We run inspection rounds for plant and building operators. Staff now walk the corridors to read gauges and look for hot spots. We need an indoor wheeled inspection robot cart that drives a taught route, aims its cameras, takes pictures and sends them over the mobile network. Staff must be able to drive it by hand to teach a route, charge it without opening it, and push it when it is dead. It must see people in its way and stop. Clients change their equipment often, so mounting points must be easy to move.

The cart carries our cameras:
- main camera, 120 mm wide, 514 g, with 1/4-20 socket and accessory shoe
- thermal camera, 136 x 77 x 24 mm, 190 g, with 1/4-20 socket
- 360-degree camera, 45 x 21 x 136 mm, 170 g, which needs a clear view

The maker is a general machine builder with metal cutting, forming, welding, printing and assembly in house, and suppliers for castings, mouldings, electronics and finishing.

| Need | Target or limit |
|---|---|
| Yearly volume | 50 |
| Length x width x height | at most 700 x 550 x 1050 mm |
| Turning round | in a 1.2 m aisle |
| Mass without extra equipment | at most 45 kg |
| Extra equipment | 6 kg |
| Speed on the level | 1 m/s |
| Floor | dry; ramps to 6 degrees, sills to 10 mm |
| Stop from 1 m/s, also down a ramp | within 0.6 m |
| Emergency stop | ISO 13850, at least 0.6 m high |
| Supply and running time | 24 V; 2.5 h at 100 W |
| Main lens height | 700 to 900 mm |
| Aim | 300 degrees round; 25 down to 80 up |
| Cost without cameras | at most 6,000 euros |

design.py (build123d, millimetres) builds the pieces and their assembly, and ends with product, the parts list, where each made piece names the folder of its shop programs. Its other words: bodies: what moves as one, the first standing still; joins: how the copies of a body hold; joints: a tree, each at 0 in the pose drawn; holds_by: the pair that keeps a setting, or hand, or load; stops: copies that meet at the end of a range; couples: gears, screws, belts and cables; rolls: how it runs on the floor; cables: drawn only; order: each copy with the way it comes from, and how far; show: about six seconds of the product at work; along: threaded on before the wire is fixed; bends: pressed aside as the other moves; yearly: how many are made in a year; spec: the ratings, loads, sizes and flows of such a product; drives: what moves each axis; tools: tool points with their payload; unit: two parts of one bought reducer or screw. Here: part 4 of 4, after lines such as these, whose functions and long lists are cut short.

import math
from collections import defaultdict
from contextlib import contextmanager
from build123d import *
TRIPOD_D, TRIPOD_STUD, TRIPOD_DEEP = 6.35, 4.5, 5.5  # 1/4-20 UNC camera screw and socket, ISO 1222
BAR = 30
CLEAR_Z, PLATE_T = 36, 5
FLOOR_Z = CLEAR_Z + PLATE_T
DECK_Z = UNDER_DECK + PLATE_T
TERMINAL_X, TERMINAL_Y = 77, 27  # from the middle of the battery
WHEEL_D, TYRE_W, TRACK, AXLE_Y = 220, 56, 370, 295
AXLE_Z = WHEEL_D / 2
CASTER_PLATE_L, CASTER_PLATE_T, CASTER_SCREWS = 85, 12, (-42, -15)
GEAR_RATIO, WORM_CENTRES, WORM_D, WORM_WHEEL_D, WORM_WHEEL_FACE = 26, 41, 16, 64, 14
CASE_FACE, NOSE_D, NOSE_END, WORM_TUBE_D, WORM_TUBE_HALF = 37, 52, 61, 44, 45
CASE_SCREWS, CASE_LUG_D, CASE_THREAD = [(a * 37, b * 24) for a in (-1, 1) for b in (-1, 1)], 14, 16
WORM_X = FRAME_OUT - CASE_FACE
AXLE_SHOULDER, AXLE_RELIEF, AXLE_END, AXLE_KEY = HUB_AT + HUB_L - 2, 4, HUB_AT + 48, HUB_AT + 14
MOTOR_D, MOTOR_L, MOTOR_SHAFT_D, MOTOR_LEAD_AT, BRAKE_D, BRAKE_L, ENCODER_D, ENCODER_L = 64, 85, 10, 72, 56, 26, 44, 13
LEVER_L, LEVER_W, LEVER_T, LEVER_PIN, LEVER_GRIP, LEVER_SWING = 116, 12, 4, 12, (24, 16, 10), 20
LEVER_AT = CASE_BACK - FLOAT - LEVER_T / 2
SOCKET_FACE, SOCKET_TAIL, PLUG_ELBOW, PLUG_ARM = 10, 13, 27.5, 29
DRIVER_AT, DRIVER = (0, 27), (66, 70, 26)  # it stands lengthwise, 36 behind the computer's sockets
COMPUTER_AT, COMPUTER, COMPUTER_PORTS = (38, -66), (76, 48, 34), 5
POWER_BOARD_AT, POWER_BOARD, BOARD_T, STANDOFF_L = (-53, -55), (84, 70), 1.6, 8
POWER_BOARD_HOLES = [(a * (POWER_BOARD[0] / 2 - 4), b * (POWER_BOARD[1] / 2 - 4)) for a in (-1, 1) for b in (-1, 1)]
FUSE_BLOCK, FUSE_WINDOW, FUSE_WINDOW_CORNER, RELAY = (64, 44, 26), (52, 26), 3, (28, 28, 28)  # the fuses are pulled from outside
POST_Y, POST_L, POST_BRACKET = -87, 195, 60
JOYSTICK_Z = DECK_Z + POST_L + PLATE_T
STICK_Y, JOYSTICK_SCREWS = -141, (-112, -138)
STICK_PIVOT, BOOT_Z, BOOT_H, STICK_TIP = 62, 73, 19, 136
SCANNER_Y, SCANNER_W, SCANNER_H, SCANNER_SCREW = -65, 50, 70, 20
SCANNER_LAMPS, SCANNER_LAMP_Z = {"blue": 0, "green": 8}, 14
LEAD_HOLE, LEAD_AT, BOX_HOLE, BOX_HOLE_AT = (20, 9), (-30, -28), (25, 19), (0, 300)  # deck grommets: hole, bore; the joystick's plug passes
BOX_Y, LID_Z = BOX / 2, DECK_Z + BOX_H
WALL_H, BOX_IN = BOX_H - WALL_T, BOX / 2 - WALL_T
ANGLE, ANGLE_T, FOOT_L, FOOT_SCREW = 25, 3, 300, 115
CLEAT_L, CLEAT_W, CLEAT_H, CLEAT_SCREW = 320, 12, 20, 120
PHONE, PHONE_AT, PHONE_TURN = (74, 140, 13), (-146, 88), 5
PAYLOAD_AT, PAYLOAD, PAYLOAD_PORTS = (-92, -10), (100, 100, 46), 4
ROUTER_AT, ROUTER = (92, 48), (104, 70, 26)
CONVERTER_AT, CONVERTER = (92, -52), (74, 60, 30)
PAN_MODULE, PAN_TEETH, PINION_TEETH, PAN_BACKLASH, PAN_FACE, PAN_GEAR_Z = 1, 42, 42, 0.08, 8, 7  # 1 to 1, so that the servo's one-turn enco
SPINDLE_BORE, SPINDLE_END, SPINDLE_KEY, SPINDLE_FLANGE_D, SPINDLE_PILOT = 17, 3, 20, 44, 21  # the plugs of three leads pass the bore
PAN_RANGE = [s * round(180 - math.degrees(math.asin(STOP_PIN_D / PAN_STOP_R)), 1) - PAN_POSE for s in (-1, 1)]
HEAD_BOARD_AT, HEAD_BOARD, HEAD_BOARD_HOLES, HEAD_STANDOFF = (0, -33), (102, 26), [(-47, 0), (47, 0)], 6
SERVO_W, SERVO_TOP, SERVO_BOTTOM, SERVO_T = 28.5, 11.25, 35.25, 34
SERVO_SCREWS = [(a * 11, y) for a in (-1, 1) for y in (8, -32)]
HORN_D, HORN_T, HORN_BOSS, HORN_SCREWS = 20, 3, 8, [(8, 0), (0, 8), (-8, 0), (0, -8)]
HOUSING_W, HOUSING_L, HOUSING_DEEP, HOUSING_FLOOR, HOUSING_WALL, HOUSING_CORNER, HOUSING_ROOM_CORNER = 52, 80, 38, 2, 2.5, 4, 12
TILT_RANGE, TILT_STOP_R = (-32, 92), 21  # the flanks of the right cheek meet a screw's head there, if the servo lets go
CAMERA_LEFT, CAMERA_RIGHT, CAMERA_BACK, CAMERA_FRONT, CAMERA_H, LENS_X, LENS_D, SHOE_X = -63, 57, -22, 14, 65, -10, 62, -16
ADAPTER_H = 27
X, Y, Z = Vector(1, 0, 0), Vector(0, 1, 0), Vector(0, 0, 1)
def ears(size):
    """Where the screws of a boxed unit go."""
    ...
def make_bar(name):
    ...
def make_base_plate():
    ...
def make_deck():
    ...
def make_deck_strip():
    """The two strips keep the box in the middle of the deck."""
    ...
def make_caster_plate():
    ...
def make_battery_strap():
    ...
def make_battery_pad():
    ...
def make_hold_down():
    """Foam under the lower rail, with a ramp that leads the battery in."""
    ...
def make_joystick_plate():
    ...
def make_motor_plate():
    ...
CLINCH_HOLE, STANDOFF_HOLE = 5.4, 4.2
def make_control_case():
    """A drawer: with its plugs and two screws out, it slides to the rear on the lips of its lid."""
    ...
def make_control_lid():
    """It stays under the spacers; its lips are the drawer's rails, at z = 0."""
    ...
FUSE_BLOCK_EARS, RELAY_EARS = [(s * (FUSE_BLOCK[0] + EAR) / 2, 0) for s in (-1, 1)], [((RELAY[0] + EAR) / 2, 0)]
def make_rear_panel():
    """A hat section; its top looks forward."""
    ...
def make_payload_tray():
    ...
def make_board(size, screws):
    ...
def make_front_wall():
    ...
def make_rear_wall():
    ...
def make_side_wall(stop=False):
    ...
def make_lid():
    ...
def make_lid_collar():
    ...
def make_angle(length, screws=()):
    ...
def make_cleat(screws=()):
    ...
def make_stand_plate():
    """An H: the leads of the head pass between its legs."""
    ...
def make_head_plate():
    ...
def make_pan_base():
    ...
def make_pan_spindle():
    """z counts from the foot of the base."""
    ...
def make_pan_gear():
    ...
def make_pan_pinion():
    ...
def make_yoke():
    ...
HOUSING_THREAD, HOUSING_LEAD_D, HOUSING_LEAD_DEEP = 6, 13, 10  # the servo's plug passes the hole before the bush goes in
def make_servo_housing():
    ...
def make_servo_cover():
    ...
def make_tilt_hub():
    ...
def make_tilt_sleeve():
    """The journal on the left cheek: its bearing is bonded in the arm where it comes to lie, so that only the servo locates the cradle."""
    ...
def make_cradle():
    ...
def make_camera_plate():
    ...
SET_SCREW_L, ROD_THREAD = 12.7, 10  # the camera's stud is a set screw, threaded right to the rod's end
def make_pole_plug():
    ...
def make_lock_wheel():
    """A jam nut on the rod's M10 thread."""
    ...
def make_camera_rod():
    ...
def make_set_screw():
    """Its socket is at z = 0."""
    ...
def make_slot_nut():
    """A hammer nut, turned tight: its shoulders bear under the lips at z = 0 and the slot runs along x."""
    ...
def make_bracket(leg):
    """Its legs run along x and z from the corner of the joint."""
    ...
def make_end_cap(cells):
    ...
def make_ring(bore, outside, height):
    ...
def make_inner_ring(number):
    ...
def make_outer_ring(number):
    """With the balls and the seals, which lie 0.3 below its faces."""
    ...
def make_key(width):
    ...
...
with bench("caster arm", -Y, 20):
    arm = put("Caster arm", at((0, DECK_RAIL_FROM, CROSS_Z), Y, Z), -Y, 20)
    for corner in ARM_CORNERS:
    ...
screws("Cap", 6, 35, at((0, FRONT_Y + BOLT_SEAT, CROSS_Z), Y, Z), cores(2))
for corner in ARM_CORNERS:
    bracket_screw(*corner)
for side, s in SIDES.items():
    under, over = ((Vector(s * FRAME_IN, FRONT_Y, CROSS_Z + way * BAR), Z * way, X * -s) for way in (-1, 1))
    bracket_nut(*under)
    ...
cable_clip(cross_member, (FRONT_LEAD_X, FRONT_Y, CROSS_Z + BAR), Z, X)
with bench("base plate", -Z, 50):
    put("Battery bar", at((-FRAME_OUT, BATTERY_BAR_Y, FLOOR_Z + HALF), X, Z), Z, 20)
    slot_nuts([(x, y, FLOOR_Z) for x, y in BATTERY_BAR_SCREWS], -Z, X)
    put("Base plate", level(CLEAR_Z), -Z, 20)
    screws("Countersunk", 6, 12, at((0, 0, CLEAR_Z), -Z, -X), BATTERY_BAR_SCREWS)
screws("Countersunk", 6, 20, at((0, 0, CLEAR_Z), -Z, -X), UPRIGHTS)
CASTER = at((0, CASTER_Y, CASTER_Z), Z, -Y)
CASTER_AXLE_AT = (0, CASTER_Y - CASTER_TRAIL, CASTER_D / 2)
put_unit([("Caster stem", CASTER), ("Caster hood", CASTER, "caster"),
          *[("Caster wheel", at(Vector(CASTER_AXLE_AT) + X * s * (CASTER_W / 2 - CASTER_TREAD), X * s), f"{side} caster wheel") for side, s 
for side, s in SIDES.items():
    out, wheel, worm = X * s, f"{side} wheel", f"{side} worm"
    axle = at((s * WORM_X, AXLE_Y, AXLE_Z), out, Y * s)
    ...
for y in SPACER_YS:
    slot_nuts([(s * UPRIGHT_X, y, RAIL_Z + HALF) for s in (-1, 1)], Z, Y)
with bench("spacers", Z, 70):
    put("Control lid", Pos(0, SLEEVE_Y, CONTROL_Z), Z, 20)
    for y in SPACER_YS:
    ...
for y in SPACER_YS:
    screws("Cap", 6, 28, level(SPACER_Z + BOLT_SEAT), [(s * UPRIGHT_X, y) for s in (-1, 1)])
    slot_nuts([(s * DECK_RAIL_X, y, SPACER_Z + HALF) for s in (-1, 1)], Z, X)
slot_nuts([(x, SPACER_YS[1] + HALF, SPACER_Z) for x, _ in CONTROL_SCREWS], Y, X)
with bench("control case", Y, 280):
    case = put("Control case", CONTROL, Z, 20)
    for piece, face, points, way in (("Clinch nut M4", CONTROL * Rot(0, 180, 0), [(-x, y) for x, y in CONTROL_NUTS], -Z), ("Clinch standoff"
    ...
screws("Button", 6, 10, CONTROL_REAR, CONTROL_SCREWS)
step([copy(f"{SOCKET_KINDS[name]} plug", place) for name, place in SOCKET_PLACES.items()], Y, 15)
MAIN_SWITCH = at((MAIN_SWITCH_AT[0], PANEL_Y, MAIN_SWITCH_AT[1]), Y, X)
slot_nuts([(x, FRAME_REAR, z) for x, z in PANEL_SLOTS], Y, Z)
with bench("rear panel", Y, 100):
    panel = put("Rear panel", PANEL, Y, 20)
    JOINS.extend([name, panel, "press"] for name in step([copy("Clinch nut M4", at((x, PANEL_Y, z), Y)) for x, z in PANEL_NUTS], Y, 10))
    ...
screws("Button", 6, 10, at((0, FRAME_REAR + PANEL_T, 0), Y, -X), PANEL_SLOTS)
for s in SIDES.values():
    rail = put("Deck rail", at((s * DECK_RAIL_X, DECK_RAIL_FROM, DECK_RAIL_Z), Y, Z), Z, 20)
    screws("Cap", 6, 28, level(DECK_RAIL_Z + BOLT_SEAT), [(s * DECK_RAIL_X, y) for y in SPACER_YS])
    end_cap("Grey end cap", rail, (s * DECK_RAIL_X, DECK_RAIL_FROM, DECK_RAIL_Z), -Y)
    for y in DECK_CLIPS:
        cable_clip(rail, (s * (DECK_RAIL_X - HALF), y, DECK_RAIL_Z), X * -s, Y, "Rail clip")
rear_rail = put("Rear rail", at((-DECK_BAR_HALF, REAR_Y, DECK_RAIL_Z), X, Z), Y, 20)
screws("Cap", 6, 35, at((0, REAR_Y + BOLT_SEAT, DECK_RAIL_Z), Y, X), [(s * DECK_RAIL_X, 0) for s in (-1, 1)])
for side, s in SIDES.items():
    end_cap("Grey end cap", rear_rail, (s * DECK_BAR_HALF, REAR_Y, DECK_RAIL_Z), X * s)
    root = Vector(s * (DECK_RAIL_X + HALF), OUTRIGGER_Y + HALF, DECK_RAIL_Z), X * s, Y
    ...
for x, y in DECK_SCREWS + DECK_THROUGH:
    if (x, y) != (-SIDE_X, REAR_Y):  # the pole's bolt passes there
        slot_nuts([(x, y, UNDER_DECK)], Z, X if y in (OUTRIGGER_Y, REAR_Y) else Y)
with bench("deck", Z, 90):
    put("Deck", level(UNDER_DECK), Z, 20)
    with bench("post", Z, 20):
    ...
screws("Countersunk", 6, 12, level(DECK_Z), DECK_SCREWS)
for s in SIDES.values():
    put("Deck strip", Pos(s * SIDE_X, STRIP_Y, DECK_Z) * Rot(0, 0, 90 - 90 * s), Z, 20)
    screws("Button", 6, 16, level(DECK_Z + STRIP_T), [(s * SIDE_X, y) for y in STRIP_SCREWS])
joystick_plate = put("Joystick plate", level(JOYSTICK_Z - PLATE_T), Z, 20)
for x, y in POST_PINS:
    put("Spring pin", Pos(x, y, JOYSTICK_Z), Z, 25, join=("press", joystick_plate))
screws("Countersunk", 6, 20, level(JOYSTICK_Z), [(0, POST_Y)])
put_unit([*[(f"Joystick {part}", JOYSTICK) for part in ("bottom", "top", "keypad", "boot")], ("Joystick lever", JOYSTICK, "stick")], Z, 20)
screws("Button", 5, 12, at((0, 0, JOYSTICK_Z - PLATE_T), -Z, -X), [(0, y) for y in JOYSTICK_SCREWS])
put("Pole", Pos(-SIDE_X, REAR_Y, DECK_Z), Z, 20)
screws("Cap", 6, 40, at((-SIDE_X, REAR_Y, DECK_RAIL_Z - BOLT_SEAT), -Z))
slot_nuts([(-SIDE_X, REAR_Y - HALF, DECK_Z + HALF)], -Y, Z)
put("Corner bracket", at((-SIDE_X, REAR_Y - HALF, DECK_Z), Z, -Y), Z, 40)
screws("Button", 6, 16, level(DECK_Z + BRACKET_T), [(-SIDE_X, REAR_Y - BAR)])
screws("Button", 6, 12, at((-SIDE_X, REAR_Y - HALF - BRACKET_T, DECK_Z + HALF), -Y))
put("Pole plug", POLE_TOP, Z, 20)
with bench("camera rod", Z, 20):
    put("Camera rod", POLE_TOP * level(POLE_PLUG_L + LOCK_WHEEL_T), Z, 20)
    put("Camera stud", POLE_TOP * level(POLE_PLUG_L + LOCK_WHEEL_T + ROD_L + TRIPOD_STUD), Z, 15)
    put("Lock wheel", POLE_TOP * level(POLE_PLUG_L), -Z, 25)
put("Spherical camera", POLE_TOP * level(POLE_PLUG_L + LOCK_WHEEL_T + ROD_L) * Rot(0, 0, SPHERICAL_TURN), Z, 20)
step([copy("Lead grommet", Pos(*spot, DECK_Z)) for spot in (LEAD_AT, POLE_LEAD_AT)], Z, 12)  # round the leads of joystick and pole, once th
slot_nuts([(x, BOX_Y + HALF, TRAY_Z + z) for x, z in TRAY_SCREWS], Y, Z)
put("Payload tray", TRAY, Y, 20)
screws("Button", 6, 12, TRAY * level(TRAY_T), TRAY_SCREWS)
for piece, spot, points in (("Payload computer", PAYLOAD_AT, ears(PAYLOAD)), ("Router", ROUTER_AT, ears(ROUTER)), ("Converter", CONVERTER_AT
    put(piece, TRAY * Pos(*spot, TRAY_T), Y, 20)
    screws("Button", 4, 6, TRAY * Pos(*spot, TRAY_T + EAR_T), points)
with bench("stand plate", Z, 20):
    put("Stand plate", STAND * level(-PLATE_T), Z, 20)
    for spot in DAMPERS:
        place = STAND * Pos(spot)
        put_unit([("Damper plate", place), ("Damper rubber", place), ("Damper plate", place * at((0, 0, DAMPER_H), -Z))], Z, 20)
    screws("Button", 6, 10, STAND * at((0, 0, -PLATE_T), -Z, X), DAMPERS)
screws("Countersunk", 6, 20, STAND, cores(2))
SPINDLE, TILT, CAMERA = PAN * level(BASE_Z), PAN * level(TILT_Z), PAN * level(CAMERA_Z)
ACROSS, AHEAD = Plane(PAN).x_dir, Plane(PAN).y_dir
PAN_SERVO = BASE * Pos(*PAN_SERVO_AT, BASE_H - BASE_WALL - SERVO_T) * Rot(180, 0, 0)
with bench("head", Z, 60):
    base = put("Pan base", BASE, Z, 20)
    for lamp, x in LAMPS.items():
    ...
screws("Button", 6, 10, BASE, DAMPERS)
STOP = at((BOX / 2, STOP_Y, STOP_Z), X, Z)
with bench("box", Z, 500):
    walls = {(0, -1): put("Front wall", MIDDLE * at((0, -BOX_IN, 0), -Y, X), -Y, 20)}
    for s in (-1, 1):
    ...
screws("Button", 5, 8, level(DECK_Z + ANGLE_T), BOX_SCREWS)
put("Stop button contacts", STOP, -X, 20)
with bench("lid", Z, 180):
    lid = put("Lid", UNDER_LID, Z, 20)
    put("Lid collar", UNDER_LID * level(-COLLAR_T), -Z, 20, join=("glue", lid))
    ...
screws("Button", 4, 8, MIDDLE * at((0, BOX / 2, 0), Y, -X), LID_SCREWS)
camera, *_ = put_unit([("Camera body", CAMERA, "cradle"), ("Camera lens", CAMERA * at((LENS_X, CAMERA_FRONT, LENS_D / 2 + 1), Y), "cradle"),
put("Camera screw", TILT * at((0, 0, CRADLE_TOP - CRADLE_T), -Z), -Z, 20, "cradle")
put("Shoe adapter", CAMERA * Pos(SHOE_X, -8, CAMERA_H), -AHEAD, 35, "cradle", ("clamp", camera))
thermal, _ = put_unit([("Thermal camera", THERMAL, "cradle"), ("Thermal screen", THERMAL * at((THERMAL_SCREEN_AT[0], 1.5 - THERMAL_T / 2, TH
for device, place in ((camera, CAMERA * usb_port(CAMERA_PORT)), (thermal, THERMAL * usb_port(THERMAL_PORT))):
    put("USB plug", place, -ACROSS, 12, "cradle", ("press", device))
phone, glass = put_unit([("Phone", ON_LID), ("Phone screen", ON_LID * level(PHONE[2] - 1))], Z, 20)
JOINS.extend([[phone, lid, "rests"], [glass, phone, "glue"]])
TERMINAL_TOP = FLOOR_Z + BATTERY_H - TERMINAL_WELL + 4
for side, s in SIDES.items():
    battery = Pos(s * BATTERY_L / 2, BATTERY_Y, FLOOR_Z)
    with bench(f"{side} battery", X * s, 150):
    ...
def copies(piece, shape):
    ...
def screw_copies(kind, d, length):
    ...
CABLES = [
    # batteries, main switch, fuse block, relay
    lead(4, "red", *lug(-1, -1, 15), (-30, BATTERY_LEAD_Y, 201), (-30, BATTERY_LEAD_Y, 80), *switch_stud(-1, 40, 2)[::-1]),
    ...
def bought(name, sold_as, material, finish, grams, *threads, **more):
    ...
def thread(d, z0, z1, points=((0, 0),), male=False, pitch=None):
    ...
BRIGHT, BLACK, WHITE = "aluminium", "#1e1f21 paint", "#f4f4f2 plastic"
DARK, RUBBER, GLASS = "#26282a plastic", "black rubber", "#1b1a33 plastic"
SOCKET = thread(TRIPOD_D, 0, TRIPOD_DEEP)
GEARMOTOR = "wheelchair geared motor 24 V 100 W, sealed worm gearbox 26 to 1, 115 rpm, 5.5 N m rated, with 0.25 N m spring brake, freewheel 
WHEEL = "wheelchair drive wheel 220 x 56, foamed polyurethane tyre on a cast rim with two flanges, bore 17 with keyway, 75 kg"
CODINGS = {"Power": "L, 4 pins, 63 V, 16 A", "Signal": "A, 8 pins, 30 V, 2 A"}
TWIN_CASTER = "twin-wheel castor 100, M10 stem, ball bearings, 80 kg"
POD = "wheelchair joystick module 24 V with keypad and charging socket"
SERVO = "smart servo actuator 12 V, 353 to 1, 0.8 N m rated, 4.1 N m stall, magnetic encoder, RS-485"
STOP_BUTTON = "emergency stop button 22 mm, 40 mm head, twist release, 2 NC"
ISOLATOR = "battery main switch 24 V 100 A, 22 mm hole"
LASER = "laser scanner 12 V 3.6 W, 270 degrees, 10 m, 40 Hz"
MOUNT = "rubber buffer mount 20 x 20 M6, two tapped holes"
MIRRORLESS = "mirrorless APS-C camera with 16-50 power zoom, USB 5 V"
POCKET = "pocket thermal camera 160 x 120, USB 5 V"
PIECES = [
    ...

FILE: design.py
    *[bought(f"{kind} plug", f"circular cable plug M12 {rating}, angled, moulded", "tpu", "black plastic", 18, thread(12, 1.5, SOCKET_FACE, male=True, pitch=1)) for kind, rating in CODINGS.items()],
    bought("Socket nut", "hex lock nut M16x1.5, 19 across flats, 3 high", "brass", "nickel", 2.8, thread(16, 0, 3, pitch=1.5)),
    bought("USB plug", "angled plug, moulded on a 3 mm USB-C to USB-C lead", "pvc", "black plastic", 3),
    bought("Deck grommet", "rubber grommet for a 25 mm hole, 25 x 19, 5 mm panel", "rubber", RUBBER, 4),
    bought("Lead grommet", "slit rubber grommet for a 20 mm hole, 20 x 9, 5 mm panel", "rubber", RUBBER, 3.5),
    bought("Lead bush", "slit rubber cable bush for a 13 mm hole, 13 x 6", "rubber", RUBBER, 0.7),
    bought("Spindle bush", "slit rubber cable bush for a 17 mm hole, 17 x 13", "rubber", RUBBER, 1.5),
    bought("Damper plate", MOUNT, "zinc steel", "zinc steel", 5.8, thread(6, 0, 6)),
    bought("Damper rubber", MOUNT, "rubber, 55 shore a", RUBBER, 5.6),
    bought("Rim", WHEEL, "aluminium", BRIGHT, 720),
    bought("Tyre", WHEEL, "rubber", RUBBER, 480),
    bought("Hub cap", "push-in hub cap 46 for a 40 mm bore", "pp", "#a9adb4 plastic", 5, flexible=True),
    bought("Caster stem", TWIN_CASTER, "zinc steel", "zinc steel", 62, thread(10, 0, CASTER_PLATE_T - 1, male=True)),
    bought("Caster hood", TWIN_CASTER, "pa6", "#3c3e3f plastic", 170),
    bought("Caster wheel", TWIN_CASTER, "pa6", "#343638 plastic", 130),
    *[bought(f"{side.capitalize()} gear case", GEARMOTOR, "aluminium", BRIGHT, 950, thread(6, CASE_FACE, CASE_FACE - CASE_THREAD, CASE_SCREWS)) for side in SIDES],
    bought("Axle", GEARMOTOR, "steel", "blackened steel", 600, thread(12, AXLE_SHOULDER + AXLE_RELIEF, AXLE_END, male=True)),
    bought("Freewheel lever", GEARMOTOR, "steel", "red paint", 65),
    bought("Motor stator", GEARMOTOR, "steel", BLACK, 700),
    bought("Motor armature", GEARMOTOR, "steel", "copper", 520),
    bought("Brake body", GEARMOTOR, "steel", BLACK, 220),
    bought("Encoder housing", GEARMOTOR, "pa6", DARK, 22),
    bought("Battery", "sealed lead-acid battery 12 V 18 Ah, 181 x 76 x 167, M5 terminals", "abs", "#17191d plastic", 5000, thread(5, TERMINAL_TOP - FLOOR_Z, TERMINAL_TOP - FLOOR_Z - 9, [(s * TERMINAL_X, TERMINAL_Y) for s in (-1, 1)])),
    bought("Plus terminal", "battery terminal M5 with 30 A fuse link and red boot", "copper", "#b01828 plastic", 14),
    bought("Minus terminal", "battery terminal lug M5 with black boot", "copper", "black plastic", 9),
    bought("Motor driver", "two-channel brushed motor driver 24 V, 2 x 20 A, with inrush limiter, enable input, encoder inputs, CAN", "aluminium", BLACK, 130),
    bought("Navigation computer", "fanless computer 12 V 10 W with Ethernet, CAN and serial ports", "aluminium", BLACK, 170),
    bought("Fuse block", "panel blade fuse block 32 V with minus bus, 3 ways on a common feed and 1 separate: 25 A, 3 A, 5 A, 7.5 A", "pa6", DARK, 80),
    bought("Motor relay", "power relay 24 V coil, 2 poles 40 A, with mirror contact and mounting tab", "pa6", DARK, 45),
    bought("Head relay", "changeover power relay 24 V coil, 20 A, with mounting tab", "pa6", DARK, 35),
    bought("Payload computer", "fanless image computer 12 V 20 W with four USB-C ports and Ethernet", "aluminium", BLACK, 480),
    bought("Router", "5G router 12 V 6 W", "aluminium", DARK, 220),
    bought("Converter", "DC converter 24 V to 12 V, 8 A, with low-battery cut-off at 21 V", "aluminium", BRIGHT, 200),
    bought("Stop button body", STOP_BUTTON, "pa6", "yellow plastic", 14, thread(22, -0.5, -13, male=True, pitch=1.5)),
    bought("Stop button head", STOP_BUTTON, "pa6", "red plastic", 14),
    bought("Stop button contacts", STOP_BUTTON, "pa6", "grey plastic", 28),
    bought("Main switch body", ISOLATOR, "pa6", DARK, 85, thread(22, 0, 10, male=True, pitch=1.5)),
    bought("Main switch spindle", ISOLATOR, "pa6", DARK, 4),
    bought("Main switch key", ISOLATOR, "pa6", "red plastic", 9),
    bought("Scanner body", LASER, "aluminium", "#14161f plastic", 95, thread(3, 0, 7, [(-SCANNER_SCREW, 0), (SCANNER_SCREW, 0)])),
    bought("Scanner window", LASER, "pc", "#0c0c1c plastic", 35),
    *[bought(f"Scanner {colour} lamp", LASER, "pc", f"{colour} plastic", 0.01) for colour in SCANNER_LAMPS],
    bought("Joystick bottom", POD, "abs", DARK, 190, thread(5, 0, 8, [(0, y - STICK_Y) for y in JOYSTICK_SCREWS])),
    bought("Joystick top", POD, "abs", "#3a3c3c plastic", 150),
    bought("Joystick keypad", POD, "pet", "#565b64 plastic", 5),
    bought("Joystick boot", POD, "rubber", RUBBER, 7),
    bought("Joystick lever", POD, "pa6", "#333536 plastic", 28),
    bought("Servo case", SERVO, "aluminium", DARK, 76, thread(2.5, 0, -5, SERVO_SCREWS), thread(2.5, -SERVO_T, 5 - SERVO_T, SERVO_SCREWS)),
    bought("Servo horn", SERVO, "aluminium", BRIGHT, 6, thread(2, HORN_T, 0.2, HORN_SCREWS)),
    bought("Camera body", MIRRORLESS, "magnesium", "#222325 plastic", 390, SOCKET),
    bought("Camera lens", MIRRORLESS, "pc", "#1b1c1e plastic", 116),
    bought("Camera screen", MIRRORLESS, "glass", "#37344f plastic", 8),
    bought("Camera stud", "hexagon socket set screw 1/4-20 UNC x 1/2, flat point, stainless", "stainless steel", "stainless steel", 2.4, thread(TRIPOD_D, 0, -SET_SCREW_L, male=True)),
    bought("Camera screw", "camera thumb screw 1/4-20 UNC x 15, knob 32", "steel", DARK, 14, thread(TRIPOD_D, 0, -15, male=True)),
    bought("Shoe adapter", "hot-shoe clamp adapter with 1/4-20 UNC stud", "aluminium", BLACK, 30, thread(TRIPOD_D, ADAPTER_H, ADAPTER_H + TRIPOD_STUD, male=True)),
    bought("Thermal camera", POCKET, "pc", "#303436 plastic", 180, SOCKET),
    bought("Thermal screen", POCKET, "glass", "#17171f plastic", 10),
    bought("Spherical camera", "360-degree camera, USB 5 V", "pc", "#262829 plastic", 170, SOCKET),
    bought("Phone", "rugged 5G phone with its own cell", "pc", DARK, 190, prop=True),
    bought("Phone screen", "rugged 5G phone with its own cell", "glass", GLASS, 14, prop=True),
]

PAN_RATIO = PAN_TEETH / PINION_TEETH


def hinge(name, on, moves, point, axis, **more):
    return {"name": name, "type": "hinge", "on": on, "moves": moves, "at": list(point), "axis": list(axis), **more}


if __name__ == "__main__":
    assembly = Compound(children=[
        *copies("Cross member", make_bar("Cross member")),  # Cross member
        *copies("Slot nut", make_slot_nut()),  # Slot nut
        *copies("Caster arm", make_bar("Caster arm")),  # Caster arm
        *copies("Corner bracket", make_bracket(BAR)),  # Corner bracket
        *copies("Arm cap", make_end_cap(2)),  # Arm cap
        *copies("Caster plate", make_caster_plate()),  # Caster plate
        *copies("Lower rail", make_bar("Lower rail")),  # Lower rail
        *copies("Upright", make_bar("Upright")),  # Upright
        *copies("Black end cap", make_end_cap(1)),  # Black end cap
        *copies("Hold-down pad", make_hold_down()),  # Hold-down pad
        *copies("Battery pad", make_battery_pad()),  # Battery pad
        *copies("Cable clip", make_cable_clip(Y)),  # Cable clip
        *copies("Rail clip", make_cable_clip(X)),  # Rail clip
        *copies("Battery bar", make_bar("Battery bar")),  # Battery bar
        *copies("Base plate", make_base_plate()),  # Base plate
        *copies("Caster stem", make_caster_stem()),  # Caster stem
        *copies("Caster hood", make_caster_hood()),  # Caster hood
        *copies("Caster wheel", make_caster_wheel()),  # Caster wheel
        *copies("Right gear case", make_gear_case(SIDES["right"])),  # Right gear case
        *copies("Left gear case", make_gear_case(SIDES["left"])),  # Left gear case
        *copies("Axle", make_axle()),  # Axle
        *copies("Freewheel lever", make_freewheel_lever()),  # Freewheel lever
        *copies("Key 5x5x20", make_key(5)),  # Key 5x5x20
        *copies("Motor plate", make_motor_plate()),  # Motor plate
        *copies("Brake body", make_ring(MOTOR_SHAFT_D + 0.1, BRAKE_D, BRAKE_L)),  # Brake body
        *copies("Motor stator", make_motor_stator()),  # Motor stator
        *copies("Motor armature", make_motor_armature()),  # Motor armature
        *copies("Encoder housing", make_encoder_housing()),  # Encoder housing
        *copies("Rim", make_rim()),  # Rim
        *copies("Tyre", make_tyre()),  # Tyre
        *copies("Washer M12", make_ring(13, 24, 2.5)),  # Washer M12
        *copies("Lock nut M12", make_nut(12, 18, 10.8, 3.6)),  # Lock nut M12
        *copies("Hub cap", make_hub_cap()),  # Hub cap
        *copies("Spacer", make_bar("Spacer")),  # Spacer
        *copies("Control case", make_control_case()),  # Control case
        *copies("Clinch nut M4", make_clinch_nut()),  # Clinch nut M4
        *copies("Clinch standoff", make_ring(3, STANDOFF_HOLE, STANDOFF_L)),  # Clinch standoff
        *copies("Power socket", make_panel_socket()),  # Power socket
        *copies("Signal socket", make_panel_socket()),  # Signal socket
        *copies("Socket nut", make_nut(16, 19, 3)),  # Socket nut
        *copies("Power plug", make_angled_plug()),  # Power plug
        *copies("Signal plug", make_angled_plug()),  # Signal plug
        *copies("Motor driver", make_boxed_unit(DRIVER, ears(DRIVER), 7)),  # Motor driver
        *copies("Navigation computer", make_boxed_unit(COMPUTER, ears(COMPUTER), 8, COMPUTER_PORTS)),  # Navigation computer
        *copies("Power board", make_board(POWER_BOARD, POWER_BOARD_HOLES)),  # Power board
        *copies("Control lid", make_control_lid()),  # Control lid
        *copies("Rear panel", make_rear_panel()),  # Rear panel
        *copies("Fuse block", make_fuse_block()),  # Fuse block
        *copies("Motor relay", make_boxed_unit(RELAY, RELAY_EARS)),  # Motor relay
        *copies("Stop button body", make_stop_body()),  # Stop button body
        *copies("Stop button head", make_stop_head()),  # Stop button head
        *copies("Panel nut M22", make_nut(22, 26, 3)),  # Panel nut M22
        *copies("Stop button contacts", make_stop_contacts()),  # Stop button contacts
        *copies("Main switch body", make_switch_body()),  # Main switch body
        *copies("Main switch spindle", make_switch_spindle()),  # Main switch spindle
        *copies("Main switch key", make_switch_key()),  # Main switch key
        *copies("Deck rail", make_bar("Deck rail")),  # Deck rail
        *copies("Grey end cap", make_end_cap(1)),  # Grey end cap
        *copies("Rear rail", make_bar("Rear rail")),  # Rear rail
        *copies("Outrigger", make_bar("Outrigger")),  # Outrigger
        *copies("Side rail", make_bar("Side rail")),  # Side rail
        *copies("Deck", make_deck()),  # Deck
        *copies("Post", make_bar("Post")),  # Post
        *copies("Post bracket", make_bracket(POST_BRACKET)),  # Post bracket
        *copies("Stand column", make_bar("Stand column")),  # Stand column
        *copies("Nut M6", make_nut(6, 10, 5.2)),  # Nut M6
        *copies("Scanner body", make_scanner_body()),  # Scanner body
        *copies("Scanner window", make_scanner_window()),  # Scanner window
        *copies("Scanner blue lamp", make_scanner_lamp()),  # Scanner blue lamp
        *copies("Scanner green lamp", make_scanner_lamp()),  # Scanner green lamp
        *copies("Lead grommet", make_grommet(*LEAD_HOLE, PLATE_T)),  # Lead grommet
        *copies("Deck grommet", make_grommet(*BOX_HOLE, PLATE_T)),  # Deck grommet
        *copies("Deck strip", make_deck_strip()),  # Deck strip
        *copies("Joystick plate", make_joystick_plate()),  # Joystick plate
        *copies("Spring pin", make_spring_pin()),  # Spring pin
        *copies("Joystick bottom", make_joystick_bottom()),  # Joystick bottom
        *copies("Joystick top", make_joystick_top()),  # Joystick top
        *copies("Joystick keypad", make_joystick_keypad()),  # Joystick keypad
        *copies("Joystick boot", make_joystick_boot()),  # Joystick boot
        *copies("Joystick lever", make_joystick_lever()),  # Joystick lever
        *copies("Pole", make_bar("Pole")),  # Pole
        *copies("Pole plug", make_pole_plug()),  # Pole plug
        *copies("Camera rod", make_camera_rod()),  # Camera rod
        *copies("Camera stud", make_set_screw()),  # Camera stud
        *copies("Lock wheel", make_lock_wheel()),  # Lock wheel
        *copies("Spherical camera", make_spherical_camera()),  # Spherical camera
        *copies("Payload tray", make_payload_tray()),  # Payload tray
        *copies("Payload computer", make_boxed_unit(PAYLOAD, ears(PAYLOAD), 10, PAYLOAD_PORTS)),  # Payload computer
        *copies("Head relay", make_boxed_unit(RELAY, RELAY_EARS)),  # Head relay
        *copies("Router", make_boxed_unit(ROUTER, ears(ROUTER))),  # Router
        *copies("Converter", make_boxed_unit(CONVERTER, ears(CONVERTER), 8)),  # Converter
        *copies("Stand plate", make_stand_plate()),  # Stand plate
        *copies("Damper plate", make_damper_plate()),  # Damper plate
        *copies("Damper rubber", make_damper_rubber()),  # Damper rubber
        *copies("Front wall", make_front_wall()),  # Front wall
        *copies("Side wall", make_side_wall()),  # Side wall
        *copies("Left wall", make_side_wall(stop=True)),  # Left wall
        *copies("Rear wall", make_rear_wall()),  # Rear wall
        *copies("Corner angle", make_angle(WALL_H)),  # Corner angle
        *copies("Foot angle", make_angle(FOOT_L, (-FOOT_SCREW, FOOT_SCREW))),  # Foot angle
        *copies("Lid", make_lid()),  # Lid
        *copies("Lid collar", make_lid_collar()),  # Lid collar
        *copies("Front cleat", make_cleat()),  # Front cleat
        *copies("Side cleat", make_cleat()),  # Side cleat
        *copies("Rear cleat", make_cleat((-CLEAT_SCREW, CLEAT_SCREW))),  # Rear cleat
        *copies("Insert M4", make_insert()),  # Insert M4
        *copies("Pan base", make_pan_base()),  # Pan base
        *copies("Lamp", make_lamp()),  # Lamp
        *copies("Fault lamp", make_lamp()),  # Fault lamp
        *copies("Stop pin", make_dowel()),  # Stop pin
        *copies("Pan spindle", make_pan_spindle()),  # Pan spindle
        *copies("Bearing 6805 inner ring", make_inner_ring("6805")),  # Bearing 6805 inner ring
        *copies("Bearing 6805 outer ring", make_outer_ring("6805")),  # Bearing 6805 outer ring
        *copies("Key 4x4x10", make_key(4)),  # Key 4x4x10
        *copies("Pan gear", make_pan_gear()),  # Pan gear
        *copies("Circlip", make_circlip()),  # Circlip
        *copies("Servo case", make_servo_case()),  # Servo case
        *copies("Servo horn", make_servo_horn()),  # Servo horn
        *copies("Pan pinion", make_pan_pinion()),  # Pan pinion
        *copies("Head plate", make_head_plate()),  # Head plate
        *copies("Male standoff", make_male_standoff()),  # Male standoff
        *copies("Head board", make_board(HEAD_BOARD, HEAD_BOARD_HOLES)),  # Head board
        *copies("Yoke", make_yoke()),  # Yoke
        *copies("Bearing 6800 inner ring", make_inner_ring("6800")),  # Bearing 6800 inner ring
        *copies("Bearing 6800 outer ring", make_outer_ring("6800")),  # Bearing 6800 outer ring
        *copies("Servo housing", make_servo_housing()),  # Servo housing
        *copies("Lead bush", make_bush(HOUSING_LEAD_D, 6, 16, HOUSING_WALL)),  # Lead bush
        *copies("Servo cover", make_servo_cover()),  # Servo cover
        *copies("Spindle bush", make_bush(SPINDLE_BORE, 13, 23, 8)),  # Spindle bush
        *copies("Lead clip", make_lead_clip()),  # Lead clip
        *copies("Tilt hub", make_tilt_hub()),  # Tilt hub
        *copies("Cradle", make_cradle()),  # Cradle
        *copies("Camera plate", make_camera_plate()),  # Camera plate
        *copies("Tilt sleeve", make_tilt_sleeve()),  # Tilt sleeve
        *copies("Flange nut M4", make_flange_nut()),  # Flange nut M4
        *copies("Camera body", make_camera_body()),  # Camera body
        *copies("Camera lens", make_camera_lens()),  # Camera lens
        *copies("Camera screen", make_screen(SCREEN, 1)),  # Camera screen
        *copies("Camera screw", make_camera_screw()),  # Camera screw
        *copies("Shoe adapter", make_shoe_adapter()),  # Shoe adapter
        *copies("Thermal camera", make_thermal_camera()),  # Thermal camera
        *copies("Thermal screen", make_screen(THERMAL_SCREEN, 2)),  # Thermal screen
        *copies("USB plug", make_usb_plug()),  # USB plug
        *copies("Phone", make_phone()),  # Phone
        *copies("Phone screen", make_screen((PHONE[0] - 8.2, PHONE[1] - 10.2), 8)),  # Phone screen
        *copies("Battery", make_battery()),  # Battery
        *copies("Plus terminal", make_terminal_lug()),  # Plus terminal
        *copies("Minus terminal", make_terminal_lug()),  # Minus terminal
        *copies("Battery strap", make_battery_strap()),  # Battery strap
        *screw_copies("Button", 2.5, 6),  # Button screw M2.5x6
        *screw_copies("Button", 2.5, 10),  # Button screw M2.5x10
        *screw_copies("Button", 3, 6),  # Button screw M3x6
        *screw_copies("Button", 4, 6),  # Button screw M4x6
        *screw_copies("Button", 4, 8),  # Button screw M4x8
        *screw_copies("Button", 4, 16),  # Button screw M4x16
        *screw_copies("Button", 5, 8),  # Button screw M5x8
        *screw_copies("Button", 5, 10),  # Button screw M5x10
        *screw_copies("Button", 5, 12),  # Button screw M5x12
        *screw_copies("Button", 6, 8),  # Button screw M6x8
        *screw_copies("Button", 6, 10),  # Button screw M6x10
        *screw_copies("Button", 6, 12),  # Button screw M6x12
        *screw_copies("Button", 6, 14),  # Button screw M6x14
        *screw_copies("Button", 6, 16),  # Button screw M6x16
        *screw_copies("Button", 6, 20),  # Button screw M6x20
        *screw_copies("Cap", 2, 10),  # Cap screw M2x10
        *screw_copies("Cap", 2, 12),  # Cap screw M2x12
        *screw_copies("Cap", 4, 6),  # Cap screw M4x6
        *screw_copies("Cap", 4, 12),  # Cap screw M4x12
        *screw_copies("Cap", 6, 20),  # Cap screw M6x20
        *screw_copies("Cap", 6, 28),  # Cap screw M6x28
        *screw_copies("Cap", 6, 35),  # Cap screw M6x35
        *screw_copies("Cap", 6, 40),  # Cap screw M6x40
        *screw_copies("Countersunk", 2.5, 8),  # Countersunk screw M2.5x8
        *screw_copies("Countersunk", 3, 10),  # Countersunk screw M3x10
        *screw_copies("Countersunk", 4, 10),  # Countersunk screw M4x10
        *screw_copies("Countersunk", 6, 12),  # Countersunk screw M6x12
        *screw_copies("Countersunk", 6, 16),  # Countersunk screw M6x16
        *screw_copies("Countersunk", 6, 20),  # Countersunk screw M6x20
    ])

product = {
    "name": "Patrol and inspection cart",
    "yearly": 50,
    "pieces": {name: entry for piece in PIECES for name, entry in piece.items()},
    "bodies": {"frame": [], **{name: names for name, names in BODIES.items() if name != "frame"}},
    "joins": JOINS,
    "joints": [
        *[hinge(f"{side} wheel", "frame", f"{side} wheel", (s * WORM_X, AXLE_Y, AXLE_Z), X) for side, s in SIDES.items()],
        *[hinge(f"{side} worm", "frame", f"{side} worm", (s * WORM_X, AXLE_Y, AXLE_Z + WORM_CENTRES), Y) for side, s in SIDES.items()],
        # Lifted, a lever frees its wheel from gearing and brake; a detent inside the unit holds it at both ends
        *[hinge(f"{side} freewheel", "frame", f"{side} freewheel", (s * (WORM_X + LEVER_AT), AXLE_Y, AXLE_Z), X, range=[0, LEVER_SWING], holds_by=[f"Freewheel lever-{k}", f"{side.capitalize()} gear case-1"])
          for k, (side, s) in enumerate(SIDES.items(), 1)],
        hinge("caster swivel", "frame", "caster", CASTER.position, Z),
        *[hinge(f"{side} caster wheel", "caster", f"{side} caster wheel", CASTER_AXLE_AT, X) for side in SIDES],
        hinge("pan", "frame", "yoke", SPINDLE.position, Z, range=PAN_RANGE),
        hinge("pan servo", "frame", "pinion", PAN_SERVO.position, Z),
        hinge("tilt", "yoke", "cradle", TILT.position, ACROSS, range=list(TILT_RANGE)),  # the controller keeps pan and tilt 2 degrees off their stops
        # Springs inside the unit centre the stick, and its gimbal keeps it from turning
        {"name": "stick", "type": "ball", "on": "frame", "moves": "stick", "at": [0, STICK_Y, JOYSTICK_Z + STICK_PIVOT], "axis": [0, 0, 1], "range": [-15, 15], "holds_by": ["Joystick lever-1", "Joystick top-1"]},
        # It latches inside the unit and is let go by a twist, which is no joint here
        {"name": "stop button", "type": "slide", "on": "frame", "moves": "stop button", "at": list(STOP.position), "axis": [-1, 0, 0], "range": [0, STOP_TRAVEL], "holds_by": ["Stop button head-1", "Stop button body-1"]},
        hinge("main switch", "frame", "main switch", MAIN_SWITCH.position, Y, range=[0, 90], holds_by=["Main switch spindle-1", "Main switch body-1"]),
    ],
    "stops": [
        *[{"joint": "pan", "at": end, "between": ["Stop pin-2", "Stop pin-1"]} for end in PAN_RANGE],
        *[{"joint": "tilt", "at": end, "between": ["Cradle-1", "Cap screw M4x6-1"]} for end in TILT_RANGE],
    ],
    "couples": [
        *[{"follows": f"{side} worm", "drive": f"{side} wheel", "ratio": GEAR_RATIO, "between": [f"Motor armature-{k}", f"Axle-{k}"], "unit": True} for k, side in enumerate(SIDES, 1)],
        {"follows": "pan servo", "drive": "pan", "ratio": -PAN_RATIO, "between": ["Pan pinion-1", "Pan gear-1"]},
    ],

    "bends": [["Joystick boot-1", "Joystick lever-1"]],
    # Wheels: 0.32 N m x 26 at 66%, and 3000 rpm / 26. Pan: the servo's 0.8 N m at 95%, its current limited to 2 N m for the acetal teeth.
    # The driver ramps at 0.5 m/s2 and reverses at 0.3 m/s, by hand only; its peak current is for sills.
    "drives": [
        *[{"joint": f"{side} wheel", "by": [f"Motor stator-{k}", f"Motor armature-{k}"], "rated": 5.5, "peak": 12, "speed": 690, "brake": True} for k, side in enumerate(SIDES, 1)],
        {"joint": "pan", "by": ["Servo case-1", "Servo horn-1"], "rated": 0.75, "peak": 2, "speed": 60},
        {"joint": "tilt", "by": ["Servo case-2", "Servo horn-2"], "rated": 0.8, "peak": 4.1, "speed": 60},
    ],
    "tools": [
        {"on": "Camera body-1", "at": list((CAMERA * Pos(LENS_X, CAMERA_FRONT, LENS_D / 2)).position), "payload_kg": 0},  # the cameras are the head's load, and are drawn
        {"on": "Deck-1", "at": [0, BOX_Y / 2, DECK_Z], "payload_kg": 6},
    ],
    "rolls": {"along": [0, -1, 0], "wheels": [*[[f"{side} wheel", f"Tyre-{k}"] for k, side in enumerate(SIDES, 1)], *[[f"{side} caster wheel", f"Caster wheel-{k}"] for k, side in enumerate(SIDES, 1)]]},
    "cables": CABLES,
    "order": ORDER,
    "show": [
        {"move": {"roll": -500}, "seconds": 1.5},
        {"move": {"pan": 125, "tilt": 20}, "seconds": 1.5},
        {"move": {"pan": 190, "tilt": 65}, "seconds": 1},
        {"move": {"pan": -60, "tilt": -20}, "seconds": 1.5},
        {"move": {"roll": 0, "pan": 0, "tilt": 0}, "seconds": 1.5},
    ],
    "spec": {"grams": 40000, "size": [470, 600, 1020], "volts": 24, "watts": 100, "run_hours": 2.5},
}
